**Background**

A rental firm supplies transport robots to warehouses and small factories for weeks at a time. It needs a low, battery-driven robot that drives under a pallet stand, lifts it and carries it away by itself, together with that stand. Each site has new staff and new floors. Units get bumped, overworked and moved by truck. The maker is a sheet-metal and machining shop.

**Goals**

- Lift and carry 600 kg, stand included. The load's centre may lie 1 m above the floor and 80 mm off the middle.
- Carry 1200 x 1000 mm pallets along 1.5 m aisles, and leave a crossing at right angles to the way in.
- Reach 1.1 m/s laden and 1.4 m/s empty, and stop within 1 m of the start of braking.
- Raise a load in 3 s or less, with the stand's feet at least 30 mm off the floor.
- Run 8 hours on a charge and recharge unattended. Staff can also charge it by cord and switch it off without opening it.
- A stopped robot can be pushed aside by hand.

**Constraints**

- The standing stand holds the pallet at most 400 mm above the floor.
- The robot turns on the spot within a 1.1 m circle and passes an 800 mm door.
- The robot weighs at most 200 kg and can be hoisted. A stand weighs at most 40 kg.
- Floors are dry and indoors, with slopes up to 2% and 4 mm steps at joints. Ground clearance is at least 25 mm. Protection is IP20.
- ISO 3691-4 for driverless trucks applies.
- Volume is 200 a year. That is too few for large dedicated press or moulding tools, and the shop's deburring drum takes pieces up to 300 mm.

---

**What the load asks**

The robot should weigh about 160 kg, so 760 kg moves when laden. The lift raises 600 kg plus a carriage of about 37 kg: 637 x 9.81 = 6.25 kN. A load centre 1 m up makes tipping as important as strength.

**1. Share out 400 mm of height**

The stand's top is at 340. Below it come a 50 mm rail, a 20 mm bearer, a 20 mm gap and a 250 mm robot. A 60 mm stroke closes the gap and lifts the feet 40. If the robot lifted the rails directly, the gap would be 40 and the feet would rise only 20, so the bearers stay.

**2. Turn the robot, not the pallet**

A 1200 x 1000 pallet has a diagonal of 1.56 m and cannot swing in a 1.5 m aisle. A turntable on the lift lets the robot turn beneath a load that keeps its heading. The stand, 1270 x 1070, then leaves the crossing sideways.

**3. Drive wheels on the middle line**

Two driven 170 mm wheels, 610 apart, turn the robot about its own centre. Its ends are arcs about that point, so it sweeps a 930 mm circle. A steered wheel in front of a fixed axle 100 mm from the rear would sweep a radius of √(830² + 330²) = 893 mm, which is far too much.

Each wheel has a 750 W servo on a 16:1 right-angle reducer, rated 34 N m with a 100 N m peak.

- Accelerating at 0.7 m/s² up a 2% slope, with 2% rolling drag, takes 830 N, or 35 N m a wheel for a few seconds.
- Braking at 0.7 m/s² takes 760 x 0.7 x 0.085 / 2 = 23 N m a wheel.

**4. Keep both tyres on a bad floor**

With two drive wheels and four casters on a rigid frame, a 4 mm step can hang a drive wheel in the air. Instead, a rocker on each side carries a drive wheel 180 ahead of its pivot and a caster 105 behind it. A centrally pivoted beam carries the two front casters. The frame therefore stands on three points, and a drive wheel can rise 9 mm and drop 6.

A spring presses each rocker down with 810 N, 92 ahead of the pivot. The pivot stands 115 above the floor, where the tyre's braking force acts, so a stop from forward travel presses the wheel down further.

The most loaded casters are the front pair in a stop at 0.7 m/s² with the load 80 forward: about 2.2 kN each, of 2.9 kN rated.

**5. Let stability set the acceleration**

With the load 80 back, its centre is 100 ahead of the rocker pivots and 885 above them. The frame would rear at 9.81 x 100 / 885 = 1.1 m/s², or 0.9 on a 2% slope. Laden, the robot therefore gathers speed at 0.7 m/s². It also brakes at that, drives at 1.1 m/s at most and does not reverse; the safety controller sets these limits whenever the lift is up. Empty, it reverses at 0.3 m/s at most and stops from that at 0.7 m/s². Buffers catch the frame after 2 degrees.

**6. A lift that cannot run down**

- *Scissor:* with 300 mm arms that start 30 mm up, it needs about ten times the load, 62 kN, at its foot.
- *Crank, chosen:* a 30 mm throw makes half a turn and works four 70 mm levers through a push rod, a tie rod and two cross shafts. Both ends of the stroke are dead centres, so the linkage holds the load and not the brake.

The push rod slants in mid-stroke, so the carriage rises by up to 33 mm per radian of the crank, and the torque peaks at 6.25 kN x 0.033 = 206 N m before friction. The 600 W servo on a 200:1 reducer gives 1.9 x 200 x 0.8 = 300 N m and makes the stroke in 2 s.

Levers and rods are C45. The crank and its pin are one piece of 42CrMo4. Rollers in slotted lugs carry the carriage. Two 30 mm posts, guided in one bridge, take braking and the turntable's reaction.

**7. Hold the load's heading**

The load's inertia is about 600 x (1.2² + 1.0²) / 12 = 122 kg m². Reaching 45 deg/s in one second takes 96 N m. A 200 W servo, a 60:1 reducer and an 18:110 gear pair are rated 150 N m at the plate. Nothing electric turns with the plate, so there is no slip ring.

**8. Covers that survive customers**

Switching rubber bumpers stand 12 proud of a 4 mm steel skirt, and the shell only 2. Wheel arches, stop buttons and charging block stay on the frame. The shell's notches for them are open downward, so each half lifts straight off. The low front deck gives the scanner about 230 degrees of view.

**9. Power, safety and cables**

- The 48 V, 30 Ah pack holds 1440 Wh, a mean of 180 W over 8 hours. At 15 A an empty pack takes about two hours.
- Copper plates at the rear dock with the charger and stay dead until a contactor closes. The main switch and a cord socket sit behind a window in the left side.
- A 24 V, 12 Wh reserve pack beside the left wheel's driver feeds the brake release. Two brakes at an estimated 12 W each stay open for 12 / 24 = 0.5 hours. It charges whenever the robot is on.
- Four stop buttons, two bumpers and the scanner feed a safety controller, which brakes the motors before it removes their torque.
- Moving cables flex only between clips. The carriage's loop has a radius of about 73 mm, nine diameters of its 8 mm cable.

**Making 200 a year**

- *Frame, rockers, beam:* mostly laser-cut S235, welded. Tabs locate walls, bulkheads and cheeks in the base. Pivot bores are reamed after welding, so distortion does not reach the pins.
- *Lift:* levers and rods laser-cut and bored; crank, bearing blocks and bridge milled; shafts, pins and posts turned and ground.
- *Shell halves:* vacuum-formed ABS, which needs draft and a one-sided mould only.
- *Wheel arches, lenses, stop holders:* small enough for injection moulds, with draft and even walls.
- *Trays and brackets:* laser-cut and bent.
- *Edges that hands meet:* small pieces are tumbled; the 640 mm top plate is too big for the drum, so its rim is chamfered.
- *Wheels:* turned aluminium hubs with polyurethane moulded on.
- *Stand:* sawn tube and flat bar with bent corner tabs, welded.
- *Bought:* gearmotors, casters, slewing ring, track rollers, bushes, buffers, battery, reserve pack, drivers, controllers, scanner, switches, bumper edges.

**Assembly and service**

1. Weld and finish the frame; fit drivers and floor units.
2. Fit bearing blocks, guide bridge, lift gearmotor, crank, shafts and rods.
3. Build the carriage on the bench, lower it in, and screw the rollers into the levers.
4. Pin in rockers and beam, draw the springs down, bolt on wheels and arches.
5. Fit charging block, scanner, stops, lights, battery, trays and harness.
6. Fit bumpers, both shell halves and the top plate.

The plate covers four of the shell's screws, so inside work starts by removing it. That is the price of a wide plate on a short robot.

**Check against the brief**

- *600 kg, 1 m high, 80 mm off:* lift torque met, 206 of 300 N m before friction. The strength of linkage, frame and stand has yet to be worked out. Stability to be tested. With the load 80 off, sideways and a little forward, about 60 mm remain to the tipping line, and a stop at 1.5 m/s² would use nearly all of that. Nothing on board senses the load's centre, so the safety controller treats every raised load as such a one. It brakes it at 0.7 m/s², which uses 60 x 0.7 / 1.5 = 28 mm. Curves of less than 14 m radius are taken at 0.3 m/s, and none is tighter than 1 m: 0.3² / 1 = 0.09 m/s². The tipping line slants, so a sideways push counts 0.88 against it and a stop only about half that: the curve, whose push the tyres take at the floor, uses 1000 x 0.09 / 9.81 x 0.88 = 8 mm. A 2% slope across the way uses 1000 x 0.02 x 0.88 = 18 mm, which makes 54 of the 60 in all. If the test finds less room, these limits must drop. Turns on the spot leave the load still and stay allowed.
- *1.5 m aisle, right-angle exit:* met, 1.27 m across.
- *Speed:* met by gearing, 1.6 m/s where 1.4 is asked empty. For the gentler braking, the safety controller caps laden speed at the 1.1 asked.
- *Stop within 1 m:* 1.6² / (2 x 1.5) = 0.85 m empty; to be tested. Laden, the tyres carry an estimated 2.6 kN. At 1.5 m/s² they would need a friction of 1140 / 2600 = 0.44, more with the load forward, and would slip on dusty floors. At 0.7 m/s² they need 760 x 0.7 / 2600 = 0.20, again more with the load forward, and stop in 1.1² / (2 x 0.7) = 0.86 m; this too is to be tested. The scanner's field reaches 1.3 m ahead of a raised stand: 0.86 to stop, 0.22 run in an assumed 0.2 s before that, and the rest for the scanner's error. The ramp takes 1.1 / 0.7 = 1.6 s, so torque is cut after 1.8 s laden and 1.2 s empty.
- *Lift time, feet:* met, 2 s of the 3 allowed, and 40 mm, less about 4 for the stand's sag, where 30 are asked.
- *8 hours:* to be tested; it holds up to a mean of 180 W. Laden driving without a pause takes more: 760 x 9.81 x 0.02 x 1.1 = 164 W at the wheels and 36 for controller and sensors. The buyer must state the duty; a heavy one needs a larger pack.
- *Unattended and cord charging, outside switch:* met on the robot; the charging station is not part of this design, so unattended charging stays open until one is chosen.
- *Pushing aside:* the force is to be tested. The brakes need power to release, so with the main battery alone a flat robot would stand locked. The reserve pack feeds their release for about half an hour.
- *Pallet height:* met, 340 of 400 mm.
- *Circle, door:* met, 930 of 1100 and 660 of 800 mm.
- *Mass:* robot estimated at 160 kg, to be weighed; stand met, 33 of 40 kg.
- *Hoisting:* met, four M12 eye-bolt threads in the plate (DIN 580 rates a bolt at 340 kg, and all 160 kg on one put 7 MPa of shear on its thread), used with the plate in its home position so that the bolts clear the pinion.
- *Clearance:* met under the body only, with 30 mm; only the wheels and the caster forks between them reach lower. The forks, at 32.5 - 14 = 18.5 mm, miss the 25 asked: unless the buyer counts them as wheels, larger casters are needed.
- *2% slope:* met in torque, 35 N m of a 100 N m peak. The friction it takes, 830 / 2600 = 0.32, is to be tested on dust; if tyres slip, the ramp must be gentler.
- *4 mm steps:* to be tested. They are meant to be taken rolling; a laden start against one may slip, as a caster needs √(32.5² - 28.5²) / 28.5 = 0.55 of its load as push. The robot must then turn beneath the load and take a run-up. If the buyer refuses that, this too calls for larger casters.
- *IP20, ISO 3691-4:* to be tested. The scanner sees nothing behind, hence the slow reverse. Once the 12 mm bumper touches someone, the robot still runs 0.3² / (2 x 0.7) = 0.064 m: the force on a leg must be worked out, and the reverse slowed to suit. A raised stand reaches 170 mm beyond the rear bumper and would hit a person first, so the safety controller bars laden reversing; the robot turns beneath its load instead.
- *200 a year, tooling:* met; the only moulds for large pieces are one-sided forming moulds.

design.py (build123d, millimetres) builds the pieces and their assembly, and ends with product, the parts list, where each made piece names the folder of its shop programs. Its other words: bodies: what moves as one, the first standing still; joins: how the copies of a body hold; joints: a tree, each at 0 in the pose drawn; stops: copies that meet at the end of a range; loops: pins that close a linkage; couples: gears, screws, belts and cables; rolls: how it runs on the floor; springs: their two ends; cables: drawn only; order: each copy with the way it comes from, and how far; show: about six seconds of the product at work; along: threaded on before the wire is fixed; carries: the load of its use; yearly: how many are made in a year; spec: the ratings, loads, sizes and flows of such a product; drives: what moves each axis; tools: tool points with their payload; unit: two parts of one bought reducer or screw. Part 1 of 5:

FILE: design.py
"""Under-ride jacking robot for 600 kg, with the pallet stand that it carries. x along the axle, +y forward, z up."""
from math import acos, asin, atan2, cos, degrees, hypot, pi, radians, sin, sqrt, tan

from build123d import *


# ---------------------------------------------------------------- envelope
LENGTH, WIDTH, HEIGHT = 930, 660, 250
GROUND_CLEARANCE, STROKE = 30, 60
PAYLOAD_KG = 600
BUMPER_DEPTH, BUMPER_HEIGHT = 12, 18
END_R, SIDE, CORNER_R = LENGTH / 2 - BUMPER_DEPTH, WIDTH / 2 - BUMPER_DEPTH, 40  # the skirt's outside; insets count from it
CORNER_X = SIDE - CORNER_R
CORNER_Y = sqrt((END_R - CORNER_R) ** 2 - CORNER_X**2)
SIDES = (1, -1)  # right, left
QUARTERS = [(1, 1), (-1, 1), (1, -1), (-1, -1)]

# ---------------------------------------------------------------- standard sizes
PITCH = {3: 0.5, 4: 0.7, 5: 0.8, 6: 1, 8: 1.25, 10: 1, 12: 1.75}  # M10 is the fine thread of the track rollers
TAP_DRILL = {3: 2.5, 4: 3.3, 5: 4.2, 6: 5, 8: 6.8, 10: 9, 12: 10.2}
CLEAR = {3: 3.4, 4: 4.5, 5: 5.5, 6: 6.6, 8: 9, 10: 11, 12: 13.5}  # ISO 273 medium
HEAD_D = {3: 5.5, 4: 7, 5: 8.5, 6: 10, 8: 13}  # ISO 4762
SINK = 2.24  # head of ISO 10642, times d
LEAD_IN, EDGE_BREAK = 0.5, 0.4  # chamfers of fits, and of cut edges that a hand meets
FIT_PLAY, PRESS = 0.04, 0.04  # off or on the shaft's diameter
CLINCH_HOLE, STANDOFF_HOLE = 5.4, 4.2  # self-clinching M4 nut and M3 standoff
SENSOR_D, SENSOR_LENGTH, SENSOR_HOLE = 12, 42, 12.5  # IEC 60947-5-2, M12 x 1

# ---------------------------------------------------------------- shell and fittings
SHELL_BOTTOM, SHELL_TOP, SHELL_WALL = 60, 218, 3
SHELL_INSET, SHELL_DRAFT, SHELL_EDGE_R = -2, 1, 11
CREASE_Z, CREASE_HEIGHT, CREASE_INSET, CREASE_R = 151, 17, 6, 20
NOSE_TOP = 161  # the low front deck that the scanner looks over
BROW_R, BROW_FOOT_R = 373, 6  # front of the upper band
SEAM, SHELL_GAP = 1.5, 1
SHELL_WASHER = (6.4, 18, 1.6)  # ISO 7093
DIMPLE_R, DIMPLE_DEPTH = 11, 5  # sinks the two rearmost screws under the top face
ARCH_Z, ARCH_INNER_R, ARCH_FACE_R, ARCH_OUTER_R = 88, 93, 102, 111
ARCH_DEPTH, ARCH_BEVEL, ARCH_WALL, ARCH_DRAFT = 24, 12, 2.5, 1
ARCH_X, ARCH_EDGE_R = WIDTH / 2 - ARCH_DEPTH, 1.5 * ARCH_WALL  # leaves half a wall's radius in the corners inside
ARCH_SCREW_R, ARCH_BOSS_D, ARCH_PILOT, ARCH_MOUTH, ARCH_MOUTH_DEPTH = 102, 7, 2.8, 4, 9
ARCH_SCREWS = [(ARCH_SCREW_R * cos(radians(a)), ARCH_SCREW_R * sin(radians(a))) for a in (25, 90, 155)]
LENS_WIDTH, LENS_HEIGHT, LENS_R, LENS_Z, LENS_ANGLE = 96, 30, 4, 82, 26
LENS_RIM, LENS_WALL = 4, 2
STOP_SPACING, STOP_Z = 460, 82  # a pair at each end
STOP_ANGLE = degrees(asin(STOP_SPACING / 2 / END_R))
STOP_WIDTH, STOP_HOOD, STOP_HOLE = 52, 9, 16  # 16 mm panel hole, IEC 60947-5-1
LOBE_RISE, LOBE_D, LOBE_HOLE = 34, 24, 12
STOP_PANEL, STOP_LEG, STOP_FOOT, STOP_FOOT_T, STOP_RIB, STOP_DRAFT = 3.5, 6, 31, 4, 3, 1
STOP_ROOT_R, STOP_RIB_R = STOP_PANEL / 2, 1  # where walls meet, and at the roots of the gussets
STOP_DEPTH, BUTTON_DEPTH = 30, 22
STOP_SCREWS, STOP_WASHER = [(s * 17, -18) for s in SIDES], (4.3, 9, 0.8)
CHARGER_WIDTH, CHARGER_HEIGHT, CHARGER_Z, CHARGER_R = 152, 63, 93, 4
CHARGER_T, CONTACT_T, CONTACT_PLAY, CHARGER_SINK = 18, 12, 0.2, 6
CONTACT_BOSS, CONTACT_WASHERS = CHARGER_T - CONTACT_T, {5: (5.3, 15, 1.2), 3: (3.2, 9, 0.8)}  # ISO 7093
CONTACT_WIDTH, CONTACT_HEIGHT, CONTACT_SPACING, CONTACT_R = 56, 42, 70, 3.5
PILOT_WIDTH, PILOT_HEIGHT, PILOT_DROP = 9, 18, 20
CHARGER_SCREWS = [(sx * 70, sy * 25.5) for sx, sy in QUARTERS]
DOCK_SIZE, DOCK_Z, DOCK_Y = 34, 147, 3.5 - END_R
SKIRT_T, SKIRT_TOP, SKIRT_END = 4, 59, ARCH_OUTER_R + 1
BUMPER_END, BUMPER_CAP, BUMPER_Z = 124, 16, GROUND_CLEARANCE + BUMPER_HEIGHT / 2
RAIL_HEIGHT, RAIL_T, RAIL_STEM, RAIL_STEM_T, RAIL_END = 11, 3.5, 6, 2, BUMPER_END + BUMPER_CAP + 1  # T section
RAIL_SCREW_Y, RAIL_SCREW_ANGLES, RAIL_Z = (155, 275), (-36, -12, 12, 36), BUMPER_Z + 1.5
LEAD_ANGLE, LEAD_HOLE, LEAD_BORE = 24, 5, 3.5  # where a bumper's lead passes skirt and rail
SERVICE_WINDOW, SERVICE_Y, SERVICE_Z = (156, 28), -210, 188  # in the left side, over main switch and charging socket

# ---------------------------------------------------------------- wheels and suspension
WHEEL_D, WHEEL_WIDTH, TRACK, TREAD, TREAD_R = 170, 44, 610, 16, 4
CROWN_D, CROWN_INSET = 156, 6  # the hub reaches into the tyre, which locks it on and keeps its wall even
AXLE_Z = WHEEL_D / 2
DISC_D, DISC_T, DISC_SCREW_R = 132, 3, 57
DISC_RECESS = DISC_D + 0.6
HUB_INNER_D, HUB_INNER_DEPTH, HUB_OUTER_D, HUB_WEB = 120, 9, 96, 10
WHEEL_SPIGOT, WHEEL_BOLT_R, WHEEL_BOLTS = 25, 23, 6
WHEEL_RATIO = 16
ROCKER_X, ROCKER_T = 266, 12  # inner face
REDUCER_SIZE, REDUCER_DEPTH, REDUCER_NECK, REDUCER_PILOT, REDUCER_BOLT_R = 100, 86, 75, 80, 50
MOTOR_OFFSET = 44  # from the rocker to the motor's axis
PIVOT_X, PIVOT_Y, PIVOT_Z, PIVOT_D = 255, -180, 115, 20  # far back against rearing, and high, so that braking presses the wheel down
WHEEL_RISE, TILT = 3, 2  # degrees that a rocker lets its wheel rise, and that the frame can rear or lean before a buffer takes it
BOSS_D, BOSS_LENGTH, BOSS_BORE = 40, 60.5, 23
CHEEK_SPAN, CHEEK_T, CHEEK_R = 64, 12, 26
CHEEK_WEB, WEB_ROOM_R = 26, 16  # a web under each rocker carries its outer cheek
DOUBLER_WIDTH, DOUBLER_T = 40, 10  # a plate under the caster beam carries its outer cheek
PIN_FLANGE_D, PIN_FLANGE_T, PIN_SCREW_R = 44, 5, 16
BUFFER_D, BUFFER_HEIGHT, ROCKER_ARMS, BEAM_ARM = 25, 10, (93, 43), 52  # ahead of a rocker's pivot and behind it
SPRING_WIRE, SPRING_D, SPRING_COILS, SPRING_FREE, SPRING_FITTED = 5, 36, 10, 116, 78  # 810 N press each rocker onto its drive wheel
SPRING_X, SPRING_Y, SPRING_Z, SPRING_POST_D, SPRING_THREAD = 240, -88, 66, 16, 44  # the cap's long screw draws the spring down
SEAT_WIDTH, SEAT_T, SEAT_SINK, SEAT_HOLE = 46, 10, 2, 25
CAP_D, CAP_T, CAP_SPIGOT, CAP_SPIGOT_T = 38, 4, 25, 4
CASTER_HEIGHT, CASTER_WHEEL_D, CASTER_WHEEL_WIDTH, CASTER_WEB, CASTER_TRAIL = 100, 65, 20, 10, 30  # twin wheels
CASTER_TOP, CASTER_TOP_T, CASTER_BOLTS, CASTER_ROOM_R = 88, 10, 70, 72
CASTER_PLATE, CASTER_PLATE_T, CASTER_WELD = (108, 92), 10, 8  # longer than the caster's top, for the weld under it
REAR_CASTER = (ROCKER_X - CASTER_PLATE[0] / 2, -285)
FRONT_CASTER = (140, 325)
ROCKER_TAIL, ROCKER_HUB_R = -310, 32
BEAM_T, BEAM_TOP, BEAM_SHOULDER, BEAM_TIP = 20, 140, 100, 124
GUSSET_LENGTH, GUSSET_HIGH, GUSSET_LOW = 90, 20, 6  # on each rear caster plate

# ---------------------------------------------------------------- frame
BASE_T = 8
BASE_TOP = GROUND_CLEARANCE + BASE_T
TAB_WIDTH, TAB_DEPTH, TAB_PLAY = 24, 6, 0.2
WALL_X, WALL_T, WALL_TOP, WALL_LOW = 95, 10, 198, 122
WALL_REAR, WALL_STEP, WALL_FRONT, WALL_TABS = -192, -108, 244, (-160, 200)
WALL_WINDOWS, WALL_WINDOW_Z, WALL_WINDOW_HEIGHT = [(-82, 72), (160, 124)], 70, 38  # middle and length; cables pass here
BULKHEAD_T, BULKHEAD_TAB, BULKHEAD_WINDOW = 8, 60, (56, 40)
RIB_T, RIB_HIGH, RIB_LOW = 10, 100, 68
ARCH_PLATE_T, ARCH_FOOT, ARCH_FOOT_SCREW = 2, 22, 15
DRIVE_CUT_X, DRIVE_CUT_REAR, DRIVE_CUT_FRONT, WHEEL_CUT = 174, -70, 243, 80  # openings for wheel and gearmotor

# ---------------------------------------------------------------- lift
LEVER, LEVER_T, LEVER_X, LEVER_HUB_R, LEVER_TIP_R = 70, 20, 120, 25, 17
LEVER_REACH = sqrt(LEVER**2 - (STROKE / 2) ** 2)
SHAFT_YS, SHAFT_Z, SHAFT_D, SHAFT_END_D = (-63, 197), 168, 30, 25
KEY_WIDTH, KEY_HEIGHT, KEY_DEPTH, KEY_LENGTH = 8, 7, 4, 18  # DIN 6885, two to a lever
END_PLAY, SHAFT_PLAY = 0.2, 0.5  # the shafts float by more than the welded walls stray
BLOCK_LENGTH, BLOCK_HEIGHT, BLOCK_T, BLOCK_BOLTS, BLOCK_SPIGOT, BLOCK_BORE = 80, 54, 10, 62, 44, 34
BLOCK_REACH = LEVER_X - SHAFT_PLAY - 2 - WALL_X  # leaves room for the bush's flange
CRANK_Y, CRANK_Z, THROW = 30, SHAFT_Z - LEVER_REACH, STROKE / 2  # both ends of the stroke are dead centres
CRANK_R, CRANK_T, CRANK_SPIGOT, CRANK_BOLT_R, CRANK_BORE_DEPTH = 42, 15, 20, 29, 8.5
CRANK_BOLTS = [(CRANK_BOLT_R * cos(radians(a)), CRANK_BOLT_R * sin(radians(a))) for a in range(60, 360, 60)]
DOWEL_D, DOWEL_LENGTH = 8, 20  # ISO 2338
DOWEL_HOLE = 8.1  # the spigot centres the crank; it is turned against its dowels the way the load acts, and its five M8, 12.9, take 35 N m
CRANK_DOWELS = [(CRANK_BOLT_R * cos(radians(a)), CRANK_BOLT_R * sin(radians(a))) for a in (150, 210)]
LIFT_RATIO, LIFT_PILOT, LIFT_FLANGE_D, LIFT_FLANGE_T, LIFT_BOLT_R, LIFT_BODY = 200, 105, 130, 7, 59, 115
LIFT_BOLTS = [(LIFT_BOLT_R * cos(radians(a + 22.5)), LIFT_BOLT_R * sin(radians(a + 22.5))) for a in range(0, 360, 45)]
ROD_T, ROD_EYE_R, ROD_WIDTH, ROD_BORE, LINK_PIN_D, LINK_COLLAR_D = 10, 19, 22, 23, 20, 26
PUSH_ROD, TIE_ROD = CRANK_Y - SHAFT_YS[0], SHAFT_YS[1] - SHAFT_YS[0]
LEVER_FACE = LEVER_X + LEVER_T
PUSH_X, TIE_X = LEVER_FACE + 1.5, LEVER_FACE + 18.5
WASHER_D, WASHER_T = 30, 5
ROLLER_D, ROLLER_WIDTH, ROLLER_Z = 26, 12, SHAFT_Z - STROKE / 2  # track roller KR 26
STUD_D, STUD_LENGTH, STUD_PLAIN, STUD_RIM = 10, 23, 11, 0.6  # KR 26, M10 x 1
LUG_Y, LUG_X, LUG_T, LUG_WIDTH, LUG_SLOT, LUG_WEB, LUG_BOLTS = 130, LEVER_FACE + 1, 15, 58, 38, 10, 36
FRONT_COLLAR_D, FRONT_SEAT = 2 * ROD_EYE_R, 10.5  # the front pin's wide collar takes the tie rod's moment into the bell crank's face
PIN_BOLT, PIN_BOLT_LENGTH, PIN_BOLT_HEAD, PIN_THREAD = 12, 30, (18, 7.5), 23  # ISO 4017, 8.8, at 85 N m: 40 kN, of which 23 keep the collar shut
FLAG_X, FLAG_GAP, SENSOR_BEYOND = LEVER_X - PIN_BOLT_HEAD[1], 2, 2  # that bolt's head covers an end sensor over the last 7 mm of the stroke
POST_D, POST_X, POST_Y, POST_LENGTH, POST_ROOT_R = SHAFT_D, 70, 118, 104, 1.5
POST_FLANGE_D, POST_FLANGE_T, POST_BOLT_R, POST_SPIGOT, POST_SPIGOT_T = 64, 12, 24, 20, 5
BRIDGE, BRIDGE_R, BRIDGE_Z, BRIDGE_BOLTS, BRIDGE_SINK = (220, 66, 25), 3, 159, 44, 5.5  # lies in a notch of each wall
DECK_Z, DECK_T, DECK_WIDTH, DECK_LENGTH, DECK_Y, DECK_R = 200, 10, 340, 440, 34, 30
DECK_TOP = DECK_Z + DECK_T
DUST_T, DUST_HEIGHT, DUST_GAP, DUST_FINGER_GAP = 1.5, 77, 6, 5  # slots of ISO 13857
DUST_SCREW_X, DUST_SCREW_Y = 60, 60

# ---------------------------------------------------------------- turntable
PLATE_D, PLATE_T, PAD_T = 640, 12, 3
PLATE_Z = HEIGHT - PAD_T - PLATE_T
PAD_INNER_R, PAD_OUTER_R, PAD_GAP, PAD_R = 160, 305, 60, 12
EYE_THREAD, EYE_R = 12, 155  # four eye bolts DIN 580 hoist or tow the robot; their shanks end between ring gear and dust cover
MODULE, RING_TEETH, PINION_TEETH, BACKLASH = 2.5, 110, 18, 0.2
RING_BORE, RING_SPIGOT, RING_RACE, RING_HEIGHT, RING_STEP = 140, 160, 212, 22, 3
RING_INNER_BOLT_R, RING_OUTER_BOLT_R, RING_BOLTS, RING_BORE_DEPTH = 91, 121, 8, 10
PINION_ANGLE, PINION_WIDTH, PINION_BORE, PINION_RECESS, PINION_RECESS_DEPTH = -116, 20, 19, 24, 5
PINION_HUB_D, PINION_HUB, TURN_SHAFT_D = 32, 4, 25
PINION_KEY, PINION_KEY_DEPTH, PINION_KEY_LENGTH = 6, 3.5, 18  # DIN 6885, two
PINION_AT = tuple(MODULE * (RING_TEETH + PINION_TEETH) / 2 * f(radians(PINION_ANGLE)) for f in (cos, sin))
TURN_RATIO, TURN_SIZE, TURN_DEPTH, TURN_NECK, TURN_OFFSET, TURN_PILOT, TURN_BOLTS = 60, 64, 68, 46, 35, 50, 50
HOME_R, HOME_DROP = 225, 5  # the sensor stands 1.7 under the head of the flag screw

# ---------------------------------------------------------------- servo motors: flange, stack, brake, encoder, shaft, bearing
WHEEL_MOTOR = (80, 100, 36, 24, 20, 42)  # 750 W
LIFT_MOTOR = (80, 88, 36, 24, 20, 42)  # 600 W
TURN_MOTOR = (60, 62, 30, 20, 12, 28)  # 200 W

# ---------------------------------------------------------------- electrics: length, width, height; place
EAR, EAR_T = 12, 3  # mounting ears of the bought units
BATTERY, BATTERY_Y = (270, 195, 162), -302.5
BATTERY_SCREWS = [(sx * (BATTERY[0] / 2 + EAR), sy * (BATTERY[1] / 2 - EAR)) for sx, sy in QUARTERS]
DRIVER, CONVERTER, IMU, CAMERA, SPEAKER = (116, 34, 65), (110, 58, 36), (44, 40, 22), (50, 40, 40), (54, 54, 32)
CONTROLLER, SAFETY, FUSES = (120, 84, 40), (120, 76, 45), (165, 85, 40)
CONTACTOR, PRECHARGE = (44, 44, 44), (40, 28, 26)
BREAKER, SOCKET = (64, 19, 52), (37, 16, 48)  # width, height and depth behind the panel
BREAKER_FACE, BREAKER_SCREWS, SOCKET_SCREWS, BREAKER_Y, SOCKET_Y = (38, 17), 52, 46, -250, -166
WHEEL_DRIVER_AT, LIFT_DRIVER_AT = (294, 207), (27, 165)
IMU_AT, SPEAKER_AT, SPEAKER_WINDOW = (145, 125), (-140, -75), 36
RESERVE, RESERVE_AT = (30, 50, 58), (-244, 274)  # feeds the brake release when the main battery is flat or off
CAMERA_RANGE, CAMERA_TILT = 100, 25  # it looks under the lift's gearmotor at the point that the robot turns about, and sees y -37 to 54
CAMERA_LENS, CAMERA_WINDOW, CAMERA_WINDOW_Y = 26, (108, 70), -8
CAMERA_KNEE, CAMERA_FOOT, CAMERA_FOOT_SCREWS = 25, 22, (50, 15.5)
TERMINAL, TERMINAL_THREAD, LINK_WIDTH, LINK_T, LINK_HOLE = (14, 13, 14), 11, 12, 3, 6  # M5 screw terminals and their copper links
CLIP_R, CLIP_WIDTH, CLIP_T, CLIP_REACH = 7.5, 10, 1.5, 12  # P-clips of one band, with a cushion to suit the cable
CLIP_BORES = {"Phase clip": 10, "Encoder clip": 5, "Carriage clip": 8}
CLIP_Z, CLIP_EDGE, CLIP_FOOT, CLIP_STANDOFF = 141, 7, 24, 12  # at both ends of each wheel motor's loop
LOOP_YS, LOOP_CLIP_XS, LOOP_X = (-88, -104), (38, 45), -3  # the carriage's loop: power, signals; on deck, on base; its centre
POST_HEIGHT, SHELL_POST_HEIGHT, TRAY_T = 120, 55, 2  # hexagon standoffs M6
TRAY_Z = BASE_TOP + POST_HEIGHT
TRAY_TOP = TRAY_Z + TRAY_T
TRAY_X, TRAY_Y, TRAY_CORNER, TRAY_NOTCH = (178, 298), (-372, 138), 68, (21, 130)
GUARD_HEIGHT, GUARD_Y, GUTTER_WIDTH, TRAY_LIP = 52, (-200, 260), 28, 14  # the trays' lips fence the cables off from the carriage
FRONT_TRAY_Y, FRONT_TRAY_R, FRONT_TRAY_POSTS = GUARD_Y[1] + 2, 360, [(78, 273), (40, 351)]
TRAY_EAR_X, TRAY_EAR_Y = ARCH_X - ARCH_PLATE_T - 0.5, 95  # backs the wheel arch against a knock
PANEL_X, PANEL_HEIGHT, PANEL_LENGTH = TRAY_EAR_X + 2 * TRAY_T, 48, SERVICE_WINDOW[0] + 8  # bent up from the power tray
SHELL_POSTS, TRAY_POST, NOSE_POST = [(288, 126), (288, -134), (190, -362)], (195, -95), (235, 325)
CONTROLLER_AT, BOARD_AT, CONVERTER_AT = (230, 5), (232, -165), (226, -288)
FUSES_AT, CONTACTORS_AT = (-232, 20), [(-255, -120), (-238, -316)]
SAFETY_AT, PRECHARGE_AT = (0, 305), (-140, 283)
IO_BOARD, IO_SCREWS, BOARD_T, BOARD_RISE = (84, 104), (76, 96), 1.6, 8
LIGHT_BOARD, LIGHT_SCREWS, LIGHT_SETBACK = (68, 26), 30, 32
LIGHT_BRACKET, LIGHT_FOOT, LIGHT_FOOT_SCREWS = 42, 19, 26
BRACKET_T, CHARGER_BRACKET_T = 3, 4
CHARGER_FOOT, CHARGER_FOOT_SCREWS, CHARGER_WINDOW, DOCK_SCREWS = 27, 110, (104, 53), 24
SCANNER_Y, SCANNER_Z, SCANNER_BASE, SCANNER_HEAD = 406, 112, (80, 80, 40), (64, 55)
SCANNER_SCREWS = [(-16, -6), (16, -6), (0, 14)]  # three-point mount
SCANNER_BRACKET, SCANNER_FOOT, SCANNER_FEET = (84, 46), 28, 118
SADDLE_FOOT, SADDLE_FOOT_T, SADDLE_T, SADDLE_WALL = 16, 2, 5, 1.5
SADDLE_HEIGHTS = {"Low saddle": 12, "Middle saddle": 22, "High saddle": 32}  # inside

# ---------------------------------------------------------------- pallet stand
STAND_WIDTH, STAND_LENGTH, STAND_HEIGHT = 1070, 1270, 340  # the robot stands under its middle
TUBE, TUBE_WALL, TUBE_R = 50, 2, 4
STAND_TAB, STAND_TAB_HEIGHT = 60, 20
CROSS_SPACING = (STAND_LENGTH - TUBE) / 3
BAY = CROSS_SPACING - TUBE  # a centre rail spans each bay, under the pallet's middle runner
BEARER_HEIGHT, BEARER_LENGTH = 20, 700  # a bearer under each inner rail meets the pads
LEDGE, LEDGE_R = (50, 6), 1  # round-edged flat bar, flush inside each side rail: a 1200 x 1000 pallet against the far tabs still bears on 32 of it


# ================================================================ helpers
def at(origin, z=(0, 0, 1), x=None):
    """A place: a piece's origin, and where its z and x axes point."""
    return Location(Plane(origin, x_dir=x or ((1, 0, 0) if abs(z[0]) < 1e-6 else (0, 1, 0)), z_dir=z))


def spots(points, z=0, way=1):
    """Places for screws on a face at height z; with way -1 their heads are below."""
    return [at((x, y, z), (0, 0, way)) for x, y in points]


def grid(dx, dy, x=0, y=0):
    return [(x + sx * dx / 2, y + sy * dy / 2) for sx, sy in QUARTERS]


def circle_of(radius, count, start=0):
    return [(radius * cos(radians(start) + 2 * pi * k / count), radius * sin(radians(start) + 2 * pi * k / count)) for k in range(count)]


def outline(inset, end_r=END_R):
    """The robot's plan: arcs about the centre, straight sides, round corners."""
    with BuildSketch() as plan:
        Circle(end_r - inset)
        Rectangle(2 * (SIDE - inset), LENGTH, mode=Mode.INTERSECT)
        fillet([v for v in plan.vertices() if abs(v.Y) > 1], CORNER_R - inset)
    return plan.sketch


def rounded_box(width, height, radius):
    with BuildSketch() as shape:
        RectangleRounded(width, height, radius)
    return shape.sketch


def archway(radius, drop):
    """A half circle about the origin on straight legs."""
    with BuildSketch() as arch:
        with BuildLine():
            Polyline((radius, 0), (radius, -drop), (-radius, -drop), (-radius, 0))
            ThreePointArc((-radius, 0), (0, radius), (radius, 0))
        make_face()
    return arch.sketch


def belt_shape(r0, r1, distance):
    """Two circles along x and the tangents between them."""
    lean = asin((r0 - r1) / distance)
    a, b = (r0 * sin(lean), r0 * cos(lean)), (distance + r1 * sin(lean), r1 * cos(lean))
    with BuildSketch() as shape:
        with BuildLine():
            Line(a, b)
            ThreePointArc(b, (distance + r1, 0), (b[0], -b[1]))
            Line((b[0], -b[1]), (a[0], -a[1]))
            ThreePointArc((a[0], -a[1]), (-r0, 0), a)
        make_face()
    return shape.sketch


def turned(points):
    """Adds the solid of a half section (radius, z) about the z axis."""
    with BuildSketch(Plane.XZ) as half:
        Polygon(*points, align=None)
    revolve(half.sketch, Axis.Z)


def bores(points, d, z0, z1, lead_in=0):
    """Cuts holes along z from z0 to z1, chamfered at both mouths."""
    r = d / 2
    side = [(r + lead_in, z0), (r, z0 + lead_in), (r, z1 - lead_in), (r + lead_in, z1)] if lead_in else [(r, z0), (r, z1)]
    with BuildPart() as tool:
        turned([(0, z0), *side, (0, z1)])
    with Locations(*points):
        add(tool.part, mode=Mode.SUBTRACT)


def tapped(places, m, depth):
    """Cuts blind threads into the face under each place, with the drilled run-out below them."""
    core, end = TAP_DRILL[m] / 2, depth + 2 * PITCH[m]
    with BuildPart() as tool:
        turned([(0, 0), (m / 2, 0), (m / 2, -depth), (core, -depth), (core, -end), (0, -end)])
    with Locations(*places):
        add(tool.part, mode=Mode.SUBTRACT)


def countersunk(points, m, z):
    with Locations(*spots(points, z)):
        CounterSinkHole(CLEAR[m] / 2, SINK * m / 2, counter_sink_angle=90)


def block(x, y, z, mode=Mode.ADD):
    """A box between the limits x, y and z."""
    with Locations((sum(x) / 2, sum(y) / 2, sum(z) / 2)):
        Box(abs(x[1] - x[0]), abs(y[1] - y[0]), abs(z[1] - z[0]), mode=mode)


def rod(d, z0, z1, place=Location(), mode=Mode.ADD):
    """A cylinder along the z axis of a place."""
    with Locations(place * Pos(0, 0, (z0 + z1) / 2)):
        Cylinder(d / 2, abs(z1 - z0), mode=mode)


def bent(points, thickness, width, plane=Plane.XY, radius=None):
    """Adds a strip of sheet that lies to the left of a line in the plane, half its width to each side of it."""
    radius = radius or thickness
    corners = [Vector(*p) for p in points]
    ways = [(b - a).normalized() for a, b in zip(corners, corners[1:])]
    lefts = [Vector(-w.Y, w.X) * thickness for w in ways]
    others = [p + s for p, s in zip(corners, [lefts[0], *((a + b) / (1 + a.dot(b) / thickness**2) for a, b in zip(lefts, lefts[1:])), lefts[-1]])]
    with BuildSketch() as section:
        Polygon(*others[::-1], *corners, align=None)
        for k in range(1, len(corners) - 1):
            inside, outside = (others[k], corners[k]) if ways[k - 1].cross(ways[k]).Z > 0 else (corners[k], others[k])
            for point, r in ((inside, radius), (outside, radius + thickness)):
                fillet(section.vertices().sort_by_distance(point)[0], r)
    extrude(plane * section.sketch, width / 2, both=True)


def gear_outline(teeth):
    """Involute teeth, 20 degrees, with a tooth on the x axis."""
    pitch_r = MODULE * teeth / 2
    base_r, root_r, tip_r = pitch_r * cos(radians(20)), pitch_r - 1.25 * MODULE, pitch_r + MODULE
    involute = lambda r: sqrt(max((r / base_r) ** 2 - 1, 0)) - atan2(sqrt(max(r * r - base_r**2, 0)), base_r)
    half = lambda r: (pi * MODULE - BACKLASH) / 4 / pitch_r + involute(pitch_r) - involute(r)
    polar = lambda r, a: (r * cos(a), r * sin(a))
    start_r, edges = max(root_r, base_r), []
    for k in range(teeth):
        middle = 2 * pi * k / teeth
        for way in SIDES:
            edges.append(Edge.make_three_point_arc(*(polar(r, middle + way * half(r)) for r in (start_r, pitch_r, tip_r))))
            if start_r > root_r:
                edges.append(Edge.make_line(*(polar(r, middle + way * half(r)) for r in (root_r, start_r))))
        edges.append(Edge.make_line(*(polar(tip_r, middle + way * half(tip_r)) for way in SIDES)))
        edges.append(Edge.make_line(polar(root_r, middle + half(root_r)), polar(root_r, middle + 2 * pi / teeth - half(root_r))))
    return Face(Wire(edges))


def corner_place(sx, sy, z, out=0):
    """At a corner of the body, z pointing out through its light, y up."""
    way = Vector(sx * cos(radians(LENS_ANGLE)), sy * sin(radians(LENS_ANGLE)), 0)
    return at(Vector(sx * CORNER_X, sy * CORNER_Y, z) + way * out, tuple(way), (-way.Y, way.X, 0))


def end_place(angle, radius, z):
    """On either end's arc, z pointing outward, y up."""
    way = Vector(sin(radians(angle)), -cos(radians(angle)), 0)
    return at(way * radius + Vector(0, 0, z), tuple(way), (-way.Y, way.X, 0))


def stop_place(side, end):
    return end_place(side * (90 + end * (90 - STOP_ANGLE)), END_R, STOP_Z)


def panel_place(y):
    """In the outer face of the service panel, z pointing outward, y up."""
    return at((-PANEL_X, y, SERVICE_Z), (-1, 0, 0), (0, -1, 0))


# ================================================================ shell and fittings
def shell_body(end_r, wall=0):
    """Lower band, crease and upper band as one solid; with a wall, the room inside."""
    lean = tan(radians(SHELL_DRAFT))
    slope = atan2(CREASE_INSET, CREASE_HEIGHT)
    crease = CREASE_Z - wall * tan(slope / 2)
    with BuildPart() as body:
        extrude(Pos(0, 0, SHELL_BOTTOM - wall) * outline(SHELL_INSET + wall - wall * lean, end_r), crease - SHELL_BOTTOM + wall, taper=SHELL_DRAFT)
        extrude(body.faces().sort_by(Axis.Z)[-1], CREASE_HEIGHT, taper=degrees(slope))
        extrude(body.faces().sort_by(Axis.Z)[-1], SHELL_TOP - wall - crease - CREASE_HEIGHT, taper=SHELL_DRAFT)
        for z, r in ((SHELL_TOP - wall, SHELL_EDGE_R - wall), (crease + CREASE_HEIGHT, CREASE_R + wall), (crease, CREASE_R - wall)):
            fillet(body.edges().filter_by_position(Axis.Z, z - 0.01, z + 0.01), r)
    return body.part


def rear_body(wall=0):
    """The same with a dimple for each of the two rearmost screws."""
    top, floor_r = SHELL_TOP - wall, DIMPLE_R + wall * tan(radians(22.5))
    places = [Vector(s * SHELL_POSTS[-1][0], SHELL_POSTS[-1][1], top - DIMPLE_DEPTH) for s in SIDES]
    with BuildPart() as body:
        add(shell_body(END_R, wall))
        with Locations(*places):
            Cone(floor_r, floor_r + 2 * DIMPLE_DEPTH, 2 * DIMPLE_DEPTH, align=(Align.CENTER, Align.CENTER, Align.MIN), mode=Mode.SUBTRACT)
        for rise, r in ((0, SHELL_WALL + wall), (DIMPLE_DEPTH, 2 * SHELL_WALL - wall)):
            fillet([e for e in body.edges().filter_by(GeomType.CIRCLE) for place in places if (e.arc_center - place - (0, 0, rise)).length < 0.01], r)
    return body.part


def front_body(wall=0):
    """The same with the upper band drawn back behind the scanner's deck."""
    with BuildPart() as nose:
        extrude(Pos(0, 0, SHELL_BOTTOM - wall) * outline(SHELL_INSET + wall - wall * tan(radians(SHELL_DRAFT))), NOSE_TOP - SHELL_BOTTOM, taper=SHELL_DRAFT)
        fillet(nose.edges().group_by(Axis.Z)[-1], SHELL_EDGE_R - wall)
        add(shell_body(BROW_R, wall))
        deck_edges = nose.edges().filter_by_position(Axis.Z, NOSE_TOP - wall - 0.01, NOSE_TOP - wall + 0.01)
        fillet(deck_edges.sort_by_distance((0, BROW_R, NOSE_TOP))[0], BROW_FOOT_R + wall)
    return nose.part


def keyhole(grow, drop):
    """Outline of a stop holder about its stop button."""
    with BuildSketch() as shape:
        add(archway(STOP_WIDTH / 2 + grow, drop))
        add(archway(LOBE_D / 2 + grow, LOBE_RISE).moved(Pos(0, LOBE_RISE)))
        if grow:
            fillet([v for v in shape.vertices() if 1 < v.Y < LOBE_RISE - 1], 2)
    return shape.sketch


def carriage_opening():
    return Pos(0, DECK_Y) * rounded_box(DECK_WIDTH + 2 * DUST_GAP, DECK_LENGTH + 2 * DUST_GAP, DECK_R + DUST_GAP)


def charger_notch():
    """About the middle of the charging block, open downward."""
    drop = 10
    return Pos(0, -drop / 2) * rounded_box(CHARGER_WIDTH + 2 * SHELL_GAP, CHARGER_HEIGHT + 2 * SHELL_GAP + drop, CHARGER_R + SHELL_GAP)


def dock_window():
    return rounded_box(DOCK_SIZE + 2 * SHELL_GAP, DOCK_SIZE + 2 * SHELL_GAP, 2 + SHELL_GAP)


def service_window():
    return rounded_box(*SERVICE_WINDOW, 6)


SHELL_HOLE, SCANNER_HOLE = CLEAR[6] + 1, SCANNER_HEAD[0] + 4 * SHELL_GAP


def shell_half(end, body, room, screws):
    """What both halves share: the seam, the wheel arches, the carriage's opening, two lights, two stops and the screw holes."""
    add(body)
    add(room, mode=Mode.SUBTRACT)
    split(bisect_by=Plane((0, end * SEAM / 2, 0), z_dir=(0, end, 0)))
    extrude(Plane.YZ * Pos(0, ARCH_Z) * archway(ARCH_OUTER_R + SHELL_GAP, ARCH_Z), WIDTH, both=True, mode=Mode.SUBTRACT)
    extrude(Pos(0, 0, DECK_Z) * carriage_opening(), HEIGHT, mode=Mode.SUBTRACT)
    for side in SIDES:
        window = rounded_box(LENS_WIDTH, LENS_HEIGHT, LENS_R)
        extrude(corner_place(side, end, LENS_Z) * window, 2 * CORNER_R, mode=Mode.SUBTRACT)
        extrude(stop_place(side, end) * keyhole(SHELL_GAP, STOP_Z), BUMPER_DEPTH, both=True, mode=Mode.SUBTRACT)
    bores([(side * x, y) for x, y in screws for side in SIDES], SHELL_HOLE, SHELL_BOTTOM, HEIGHT)


def make_rear_shell():
    with BuildPart() as shell:
        shell_half(-1, rear_body(), rear_body(SHELL_WALL), SHELL_POSTS[1:])
        extrude(panel_place(SERVICE_Y) * service_window(), BUMPER_DEPTH, mode=Mode.SUBTRACT)
        extrude(end_place(0, END_R, CHARGER_Z) * charger_notch(), BUMPER_DEPTH, both=True, mode=Mode.SUBTRACT)
        extrude(end_place(0, END_R, DOCK_Z) * dock_window(), BUMPER_DEPTH, both=True, mode=Mode.SUBTRACT)
    return shell.part


def make_front_shell():
    with BuildPart() as shell:
        shell_half(1, front_body(), front_body(SHELL_WALL), [SHELL_POSTS[0], NOSE_POST])
        bores([(0, SCANNER_Y)], SCANNER_HOLE, SHELL_BOTTOM, HEIGHT)
    return shell.part


def arch_body(wall=0):
    """The wheel arch about its centre, standing on its back; with a wall, its hollow."""
    lean, drop = tan(radians(ARCH_DRAFT)), ARCH_Z - GROUND_CLEARANCE
    knee, back = ARCH_DEPTH - ARCH_BEVEL, -1 if wall else 0
    shift = wall * tan(atan2(ARCH_OUTER_R - ARCH_FACE_R, ARCH_BEVEL) / 2)
    section = [(ARCH_INNER_R + wall, back), (ARCH_OUTER_R - wall, back), (ARCH_OUTER_R - wall - knee * lean, knee - shift),
               (ARCH_FACE_R - 0.5 * wall, ARCH_DEPTH - wall), (ARCH_INNER_R + wall + ARCH_DEPTH * lean, ARCH_DEPTH - wall)]
    with BuildPart() as body:
        with BuildSketch(Plane.XZ) as profile:
            Polygon(*section, align=None)
        revolve(profile.sketch, Axis.Z, 180)
        for leg in (profile.sketch, profile.sketch.rotate(Axis.Z, 180)):
            extrude(leg, drop, dir=(0, -1, 0))
        split(bisect_by=Plane((0, wall - drop, 0), z_dir=(0, 1, -lean)))
        fillet([e for e in body.edges() if e.center().Z > 1 and abs(e.center().Y) > 1], ARCH_EDGE_R - wall)
    return body.part


def make_wheel_arch():
    with BuildPart() as arch:
        add(arch_body())
        add(arch_body(ARCH_WALL), mode=Mode.SUBTRACT)
        with BuildPart() as bosses:
            with Locations(*spots(ARCH_SCREWS)):
                Cone(ARCH_BOSS_D / 2, ARCH_BOSS_D / 2 + 0.25, ARCH_DEPTH, align=(Align.CENTER, Align.CENTER, Align.MIN))
            add(arch_body(ARCH_WALL / 2), mode=Mode.INTERSECT)
        with Locations(*spots(ARCH_SCREWS)):
            for d, depth in ((ARCH_MOUTH, ARCH_MOUTH_DEPTH), (ARCH_PILOT + 0.1, ARCH_DEPTH - 1.5 * ARCH_WALL)):
                Cone(d / 2, d / 2 - depth / 100, depth, align=(Align.CENTER, Align.CENTER, Align.MIN), mode=Mode.SUBTRACT)
    return arch.part


def lens_layer(inset, grow, draft=0):
    """What lies inside the body's outline at that inset, in the window's shape grown by so much; in the lens's own frame."""
    with BuildPart() as layer:
        shape = rounded_box(LENS_WIDTH + 2 * grow, LENS_HEIGHT + 2 * grow, LENS_R + grow)
        extrude(shape, 2 * CORNER_R, taper=draft)
        extrude(corner_place(1, 1, 0).inverse() * outline(inset), LENS_HEIGHT, both=True, mode=Mode.INTERSECT)
    return layer.part


LENS_FACE = SHELL_INSET + (LENS_Z - SHELL_BOTTOM) * tan(radians(SHELL_DRAFT))
LENS_SEAT = LENS_FACE + SHELL_WALL + (LENS_HEIGHT / 2 + LENS_RIM) * tan(radians(SHELL_DRAFT))


def lens_body():
    with BuildPart() as body:
        add(lens_layer(LENS_FACE, 0, 0.6))
        add(lens_layer(LENS_SEAT, LENS_RIM))
    return body.part


def lens_hollow():
    return lens_layer(LENS_FACE + LENS_WALL, -LENS_WALL, 0.6)


def make_lens():
    with BuildPart() as lens:
        add(lens_body())
        add(lens_layer(LENS_SEAT + LENS_WALL, 2 * LENS_RIM), mode=Mode.SUBTRACT)
        add(lens_hollow(), mode=Mode.SUBTRACT)
    return lens.part


STOP_FLOOR, STOP_SILL, STOP_BACK = BASE_TOP - STOP_Z, SHELL_BOTTOM - STOP_Z, STOP_LEG + STOP_PANEL
STOP_FRONT = [(STOP_SILL, -STOP_PANEL), (STOP_SILL - 0.5, -STOP_LEG)]  # the step that takes the leg behind the skirt


def make_stop_holder():
    """Origin at the stop button in the panel's face; the foot stands on the base behind the skirt, and a gusset rises from each of its ends."""
    lean, half, seat = tan(radians(STOP_DRAFT)), STOP_WIDTH / 2, STOP_FLOOR + STOP_FOOT_T
    foot_top = [(seat + (z - STOP_SCREWS[0][1]) * lean / 2, z) for z in (-STOP_FOOT, -STOP_BACK)]
    flanks = lambda x, way: [(s * (x + way * depth * lean), -STOP_PANEL - depth) for s, depth in ((1, 0), (1, STOP_FOOT), (-1, STOP_FOOT), (-1, 0))]
    with BuildPart(mode=Mode.PRIVATE) as hollow:
        with BuildSketch(Plane.YZ) as side:
            Polygon(*foot_top, (STOP_SILL + 1.5, -STOP_BACK), (STOP_SILL + 4, -STOP_PANEL), (1, -STOP_PANEL), (1, -STOP_FOOT), align=None)
            fillet([v for v in side.vertices() if v.X < 0 and v.Y > 1 - STOP_FOOT], STOP_ROOT_R)
        extrude(amount=half, both=True)
        with BuildSketch(Plane.XZ):
            Polygon(*flanks(half - STOP_RIB, 0.5), align=None)
        extrude(amount=STOP_Z, both=True, mode=Mode.INTERSECT)
        fillet([e for e in hollow.edges() if abs(e.center().X) > 1 and e.center().Y < 0 and e.center().Z > 1 - STOP_FOOT], STOP_RIB_R)
    with BuildPart() as holder:
        with BuildSketch(Plane.YZ):
            Polygon((0, -STOP_PANEL), *STOP_FRONT, (STOP_FLOOR, -STOP_LEG), (STOP_FLOOR, -STOP_FOOT), foot_top[0], (-1, -STOP_BACK), align=None)
        extrude(amount=half, both=True)
        with BuildSketch(Plane.XZ):
            Polygon(*flanks(half, -0.6), align=None)
        extrude(amount=STOP_Z, both=True, mode=Mode.INTERSECT)
        add(hollow.part, mode=Mode.SUBTRACT)
        extrude(Pos(0, 0, -STOP_PANEL) * Face(keyhole(0, -STOP_SILL).wire()), STOP_PANEL, taper=STOP_DRAFT)
        with BuildSketch():
            Circle(half - 0.1)
            Circle(half - STOP_RIB, mode=Mode.SUBTRACT)
            Rectangle(STOP_WIDTH, STOP_WIDTH, align=(Align.CENTER, Align.MIN), mode=Mode.INTERSECT)
        extrude(amount=STOP_HOOD, taper=STOP_DRAFT)
        fillet(holder.edges().sort_by_distance((0, half - STOP_RIB, 0))[0], STOP_ROOT_R)
        for y, d in ((0, STOP_HOLE + 0.2), (LOBE_RISE, LOBE_HOLE + 0.2)):
            with Locations((0, y, -STOP_PANEL / 2)):
                Cone(d / 2, d / 2 + STOP_PANEL * lean, STOP_PANEL, mode=Mode.SUBTRACT)
        for x, z in STOP_SCREWS:
            rod(CLEAR[4], 0, STOP_FOOT_T + 1, at((x, STOP_FLOOR, z), (0, 1, 0)), Mode.SUBTRACT)
    return holder.part


def make_stop_button():
    with BuildPart() as button:
        turned([(0, -STOP_DEPTH), (7, -STOP_DEPTH), (7, -16), (STOP_HOLE / 2, -16), (STOP_HOLE / 2, 1.5), (10, 1.5), (10, 4.5), (13, 4.5), (13, 8.5), (10, 11), (4, BUMPER_DEPTH), (0, BUMPER_DEPTH)])
    return button.part


def make_small_button():
    with BuildPart() as button:
        turned([(0, -BUTTON_DEPTH), (5, -BUTTON_DEPTH), (5, -12), (LOBE_HOLE / 2, -12), (LOBE_HOLE / 2, 0), (7, 0), (7, 1), (6, 2), (4.5, 2), (4.5, 2.5), (0, 2.5)])
    return button.part


CONTACTS = [(s * CONTACT_SPACING / 2, 0) for s in SIDES]


def boss_hole(m):
    return 2 * m + 0.5


def make_charging_block():
    """Origin in the middle of its back."""
    with BuildPart() as holder:
        with BuildSketch():
            RectangleRounded(CHARGER_WIDTH, CHARGER_HEIGHT, CHARGER_R)
        extrude(amount=CHARGER_T)
        chamfer(holder.edges().group_by(Axis.Z)[-1], 1)
        with BuildSketch(Plane.XY.offset(CHARGER_T)):
            with Locations(*CONTACTS):
                RectangleRounded(CONTACT_WIDTH + CONTACT_PLAY, CONTACT_HEIGHT + CONTACT_PLAY, CONTACT_R)
            with Locations((0, -PILOT_DROP)):
                RectangleRounded(PILOT_WIDTH + CONTACT_PLAY, PILOT_HEIGHT + CONTACT_PLAY, CONTACT_R)
        extrude(amount=-CONTACT_T, mode=Mode.SUBTRACT)
        with Locations(*spots(CHARGER_SCREWS, CHARGER_T)):
            CounterBoreHole(CLEAR[4] / 2, 3.75, CHARGER_SINK)
        bores(CONTACTS, boss_hole(5), 0, CHARGER_T)
        bores([(0, -PILOT_DROP)], boss_hole(3), 0, CHARGER_T)
    return holder.part


def contact(width, height, m):
    """Its boss passes through the block, so that the terminal is clamped metal on metal."""
    with BuildPart() as plate:
        with BuildSketch():
            RectangleRounded(width, height, CONTACT_R)
        extrude(amount=CONTACT_T)
        rod(2 * m, -CONTACT_BOSS, 0)
        tapped(spots([(0, 0)], -CONTACT_BOSS, -1), m, 2 * m)
    return plate.part


def make_charging_plate():
    return contact(CONTACT_WIDTH, CONTACT_HEIGHT, 5)


def make_pilot_contact():
    return contact(PILOT_WIDTH, PILOT_HEIGHT, 3)


def rail_screws(inset):
    """Places round the front end, z pointing outward."""
    return ([at((s * (SIDE - inset), y, RAIL_Z), (s, 0, 0)) for s in SIDES for y in RAIL_SCREW_Y]
            + [end_place(180 + a, END_R - inset, RAIL_Z) for a in RAIL_SCREW_ANGLES])


def lead_place(inset):
    return end_place(180 + LEAD_ANGLE, END_R - inset, RAIL_Z)


def make_skirt():
    with BuildPart() as strip:
        with BuildSketch(Plane.XY.offset(GROUND_CLEARANCE)):
            add(outline(0))
            add(outline(SKIRT_T), mode=Mode.SUBTRACT)
            with Locations((0, SKIRT_END)):
                Rectangle(WIDTH, LENGTH, align=(Align.CENTER, Align.MIN), mode=Mode.INTERSECT)
        extrude(amount=SKIRT_TOP - GROUND_CLEARANCE)
        for place in rail_screws(0):
            rod(3, -SKIRT_T - 1, 1, place, Mode.SUBTRACT)
        rod(LEAD_HOLE, -SKIRT_T - 1, 1, lead_place(0), Mode.SUBTRACT)
    return strip.part


RAIL_SECTION = [(x, s * y) for s in (-1, 1) for x, y in [(0, RAIL_STEM / 2), (RAIL_STEM_T, RAIL_STEM / 2), (RAIL_STEM_T, RAIL_HEIGHT / 2),
                                                         (RAIL_T, RAIL_HEIGHT / 2)][::-s]]

def along_skirt(section, end, z, mode=Mode.ADD):
    """Sweeps a section, its x pointing outward, round the front of the skirt from y = end on the right to the same on the left."""
    rim = split(Pos(0, 0, z) * outline(0), Plane((0, end, 0), z_dir=(0, 1, 0)), mode=Mode.PRIVATE)
    sweep(at((SIDE, end, z), (0, -1, 0)) * section, Wire(rim.edges().sort_by(Axis.Y)[1:]), mode=mode)


def rail_section():
    with BuildSketch() as section:
        Polygon(*RAIL_SECTION, align=None)
    return section.sketch


def make_bumper_rail():
    with BuildPart() as rail:
        along_skirt(rail_section(), RAIL_END, RAIL_Z)
        with Locations(*rail_screws(-RAIL_T)):
            CounterSinkHole(CLEAR[3] / 2, SINK * 3 / 2, RAIL_T + 1, counter_sink_angle=90)
        rod(LEAD_BORE, -1, RAIL_T + 1, lead_place(0), Mode.SUBTRACT)
    return rail.part


def make_bumper():
    """A rubber switching edge: a round nose over a contact chamber, two lips that hook behind the rail, and a sloping cap at each end."""
    with BuildSketch() as nose:
        Rectangle(BUMPER_DEPTH, BUMPER_HEIGHT, align=(Align.MIN, Align.CENTER))
        fillet(nose.vertices().group_by(Axis.X)[-1], 8)
    with BuildSketch() as chamber:
        with Locations((7.5, 0)):
            SlotOverall(8, 3.5, rotation=90)
    with BuildPart() as bumper:
        along_skirt(nose.sketch, BUMPER_END, BUMPER_Z)
        along_skirt(rail_section(), BUMPER_END + BUMPER_CAP, RAIL_Z, Mode.SUBTRACT)
        along_skirt(chamber.sketch, BUMPER_END + BUMPER_CAP, BUMPER_Z, Mode.SUBTRACT)
        rod(LEAD_BORE, 0, 7.5, lead_place(0), Mode.SUBTRACT)
        with BuildSketch() as plan:
            Polygon((-SIDE - 2, BUMPER_END), (SIDE + 2, BUMPER_END), (WIDTH / 2 + 1, BUMPER_END + BUMPER_CAP), (WIDTH / 2 + 1, LENGTH),
                    (-WIDTH / 2 - 1, LENGTH), (-WIDTH / 2 - 1, BUMPER_END + BUMPER_CAP), align=None)
            fillet(plan.vertices().group_by(Axis.Y)[1], BUMPER_CAP)
        extrude(amount=SKIRT_TOP, mode=Mode.INTERSECT)
    return bumper.part


RIM_STEP = [(WHEEL_D / 2 - TREAD, 0), (WHEEL_D / 2 - TREAD, CROWN_INSET), (CROWN_D / 2 - 1, CROWN_INSET), (CROWN_D / 2, CROWN_INSET + 1)]
RIM = RIM_STEP + [(r, WHEEL_WIDTH - z) for r, z in RIM_STEP[::-1]]


def mouth(radius, start, floor):
    """The wall of a turned recess as (radius, depth), with its edge broken."""
    return [(radius + EDGE_BREAK, start), (radius, start + EDGE_BREAK), (radius, floor)]


def make_wheel_hub():
    """Origin in the middle of its inner face."""
    w, c = WHEEL_WIDTH, LEAD_IN
    bore, seat = WHEEL_SPIGOT / 2, HUB_INNER_DEPTH
    outer = [(r, w - depth) for r, depth in mouth(DISC_RECESS / 2, 0, DISC_T) + mouth(HUB_OUTER_D / 2, DISC_T, w - seat - HUB_WEB)]
    with BuildPart() as hub:
        turned([(bore + c, seat), *mouth(HUB_INNER_D / 2, 0, seat)[::-1], *RIM, *outer, (bore, seat + HUB_WEB), (bore, seat + c)])
        bores(circle_of(WHEEL_BOLT_R, WHEEL_BOLTS), CLEAR[8], 0, w)
        tapped(spots(circle_of(DISC_SCREW_R, 4, 45), w - DISC_T), 3, 9)
    return hub.part


def make_tyre():
    with BuildPart() as tyre:
        Cylinder(WHEEL_D / 2, WHEEL_WIDTH, align=(Align.CENTER, Align.CENTER, Align.MIN))
        fillet(tyre.edges().filter_by(GeomType.CIRCLE), TREAD_R)
        with BuildPart(mode=Mode.SUBTRACT):
            turned([(0, 0), *RIM, (0, WHEEL_WIDTH)])
    return tyre.part


def make_wheel_disc():
    with BuildPart() as disc:
        rod(DISC_D, 0, DISC_T)
        countersunk(circle_of(DISC_SCREW_R, 4, 45), 3, DISC_T)
    return disc.part


def make_top_plate():
    with BuildPart() as plate:
        rod(PLATE_D, 0, PLATE_T)
        chamfer(plate.edges().filter_by(GeomType.CIRCLE), EDGE_BREAK)
        countersunk(circle_of(RING_OUTER_BOLT_R, RING_BOLTS, 22.5), 8, PLATE_T)
        bores(circle_of(EYE_R, 4), EYE_THREAD, 0, PLATE_T)
        bores([(0, HOME_R)], 6, 0, PLATE_T)  # takes the screw that the home sensor finds
    return plate.part


def make_pad():
    """One quarter, about the plate's centre."""
    with BuildPart() as pad:
        with BuildSketch() as sector:
            Circle(PAD_OUTER_R)
            Circle(PAD_INNER_R, mode=Mode.SUBTRACT)
            with Locations((PAD_GAP / 2, PAD_GAP / 2)):
                Rectangle(PLATE_D, PLATE_D, align=Align.MIN, mode=Mode.INTERSECT)
            fillet(sector.vertices(), PAD_R)
        extrude(amount=PAD_T)
    return pad.part


# ================================================================ pallet stand
def square_tube(length, height=TUBE, open_ends=False):
    with BuildPart() as tube:
        with BuildSketch():
            RectangleRounded(TUBE, height, TUBE_R)
            RectangleRounded(TUBE - 2 * TUBE_WALL, height - 2 * TUBE_WALL, TUBE_R - TUBE_WALL, mode=Mode.SUBTRACT)
        extrude(amount=length / 2, both=True)
        if open_ends:
            chamfer(tube.faces().filter_by(Axis.Z).edges(), EDGE_BREAK)
    return tube.part


def make_stand_leg():
    return square_tube(STAND_HEIGHT)


def make_stand_cross_rail():
    return square_tube(STAND_WIDTH - 2 * TUBE)


def make_stand_side_rail():
    return square_tube(STAND_LENGTH - 2 * TUBE)


def make_stand_centre_rail():
    return square_tube(BAY)


def make_stand_ledge():
    with BuildPart() as ledge:
        extrude(rounded_box(*LEDGE, LEDGE_R), BAY / 2, both=True)
    return ledge.part


def make_stand_bearer():
    return square_tube(BEARER_LENGTH, BEARER_HEIGHT, open_ends=True)


STAND_TAB_LINE = [(0, STAND_TAB), (0, 0), (STAND_TAB, 0)]


def make_stand_corner():
    with BuildPart() as corner:
        bent(STAND_TAB_LINE, TUBE_WALL, STAND_TAB_HEIGHT)
    return corner.part


# ================================================================ places that several pieces share
CASTERS = [(s * x, y) for x, y in (REAR_CASTER, FRONT_CASTER) for s in SIDES]
BUFFERS = ([(s * (ROCKER_X + ROCKER_T / 2), PIVOT_Y + t * arm) for s in SIDES for t, arm in zip(SIDES, ROCKER_ARMS)]
           + [(s * BEAM_ARM, FRONT_CASTER[1]) for s in SIDES])
SPRINGS = [(s * SPRING_X, SPRING_Y) for s in SIDES]
PIVOTS = [at((s * PIVOT_X, PIVOT_Y, PIVOT_Z), (s, 0, 0), (0, s, 0)) for s in SIDES] + [at((0, FRONT_CASTER[1], AXLE_Z), (0, 1, 0), (-1, 0, 0))]
CHEEKS = [pivot * Pos(0, 0, z) for pivot in PIVOTS for z in (CHEEK_SPAN / 2, -CHEEK_SPAN / 2 - CHEEK_T)]
BULKHEAD_YS = (WALL_REAR - BULKHEAD_T / 2, WALL_FRONT + BULKHEAD_T / 2)
FRONT_POSTS = [(s * x, y) for s in SIDES for x, y in FRONT_TRAY_POSTS]
LONG_POSTS = [(s * x, y) for s in SIDES for x, y in (*SHELL_POSTS, TRAY_POST, NOSE_POST)] + FRONT_POSTS
STOPS = [stop_place(side, end) for end in (-1, 1) for side in SIDES]
LIGHTS = [corner_place(sx, sy, LENS_Z, CORNER_R - SHELL_INSET - LIGHT_SETBACK) for sx, sy in QUARTERS]
CHARGER = end_place(0, END_R - CHARGER_T, CHARGER_Z)
UP = Rot(-90, 0, 0)  # from an upright face's frame to the floor's
STOP_FEET = [stop * Pos(x, BASE_TOP + STOP_FOOT_T - STOP_Z, z) * UP for stop in STOPS for x, z in STOP_SCREWS]
LIGHT_FEET = [light * Pos(s * LIGHT_FOOT_SCREWS / 2, BASE_TOP + BRACKET_T - LENS_Z, LIGHT_FOOT - 7) * UP for light in LIGHTS for s in SIDES]
CHARGER_FEET = [CHARGER * Pos(s * CHARGER_FOOT_SCREWS / 2, BASE_TOP + CHARGER_BRACKET_T - CHARGER_Z, 9 - CHARGER_FOOT) * UP for s in SIDES]
SCANNER_FEET_AT = [(s * SCANNER_FEET / 2, SCANNER_Y) for s in SIDES]
BATTERY_FEET = [(x, BATTERY_Y + y) for x, y in BATTERY_SCREWS]


def along_x(point, z):
    return at((*point, z))


def along_y(point, z):
    return at((*point, z), x=(0, 1, 0))


def ears(place, size):
    """Where the two screws of a bought box go."""
    return [place * Pos(s * (size[0] + EAR + 2) / 2, 0, EAR_T) for s in SIDES]


def clip_screws(clips):
    return [clip * Pos(0, CLIP_REACH, CLIP_T) for clip in clips]


def on_plan(places):
    return [(p.position.X, p.position.Y) for p in places]


DRIVERS = [along_y((s * x, y), BASE_TOP) for x, y in (WHEEL_DRIVER_AT, LIFT_DRIVER_AT) for s in SIDES]  # right, left, turntable, lift
CAMERA_PLACE = Rot(CAMERA_TILT, 0, 0) * Pos(0, 0, CAMERA_RANGE)
CAMERA_SHELF = [(CAMERA_PLACE * Pos(0, y, -BRACKET_T)).position for y in (-CAMERA_KNEE, CAMERA[1] / 2)]  # both ends of its underside
CAMERA_FEET = [(s * CAMERA_FOOT_SCREWS[0] / 2, CAMERA_SHELF[0].Y - CAMERA_FOOT_SCREWS[1]) for s in SIDES]
DECK_CLIPS, BASE_CLIPS = ([at((x, y, z), (0, 0, way), (way * s, 0, 0)) for y, s in zip(LOOP_YS, SIDES)]
                          for x, z, way in zip(LOOP_CLIP_XS, (DECK_Z, BASE_TOP), (-1, 1)))
IMU_PLACE, SPEAKER_PLACE = along_y(IMU_AT, BASE_TOP), along_y(SPEAKER_AT, BASE_TOP)
RESERVE_PLACE = along_y(RESERVE_AT, BASE_TOP)
CONTROLLER_PLACE, CONVERTER_PLACE, FUSES_PLACE = (along_y(point, TRAY_TOP) for point in (CONTROLLER_AT, CONVERTER_AT, FUSES_AT))
SAFETY_PLACE, PRECHARGE_PLACE = along_x(SAFETY_AT, TRAY_TOP), along_x(PRECHARGE_AT, TRAY_TOP)
CONTACTORS = [along_y(CONTACTORS_AT[0], TRAY_TOP), along_x(CONTACTORS_AT[1], TRAY_TOP)]  # drives, charging
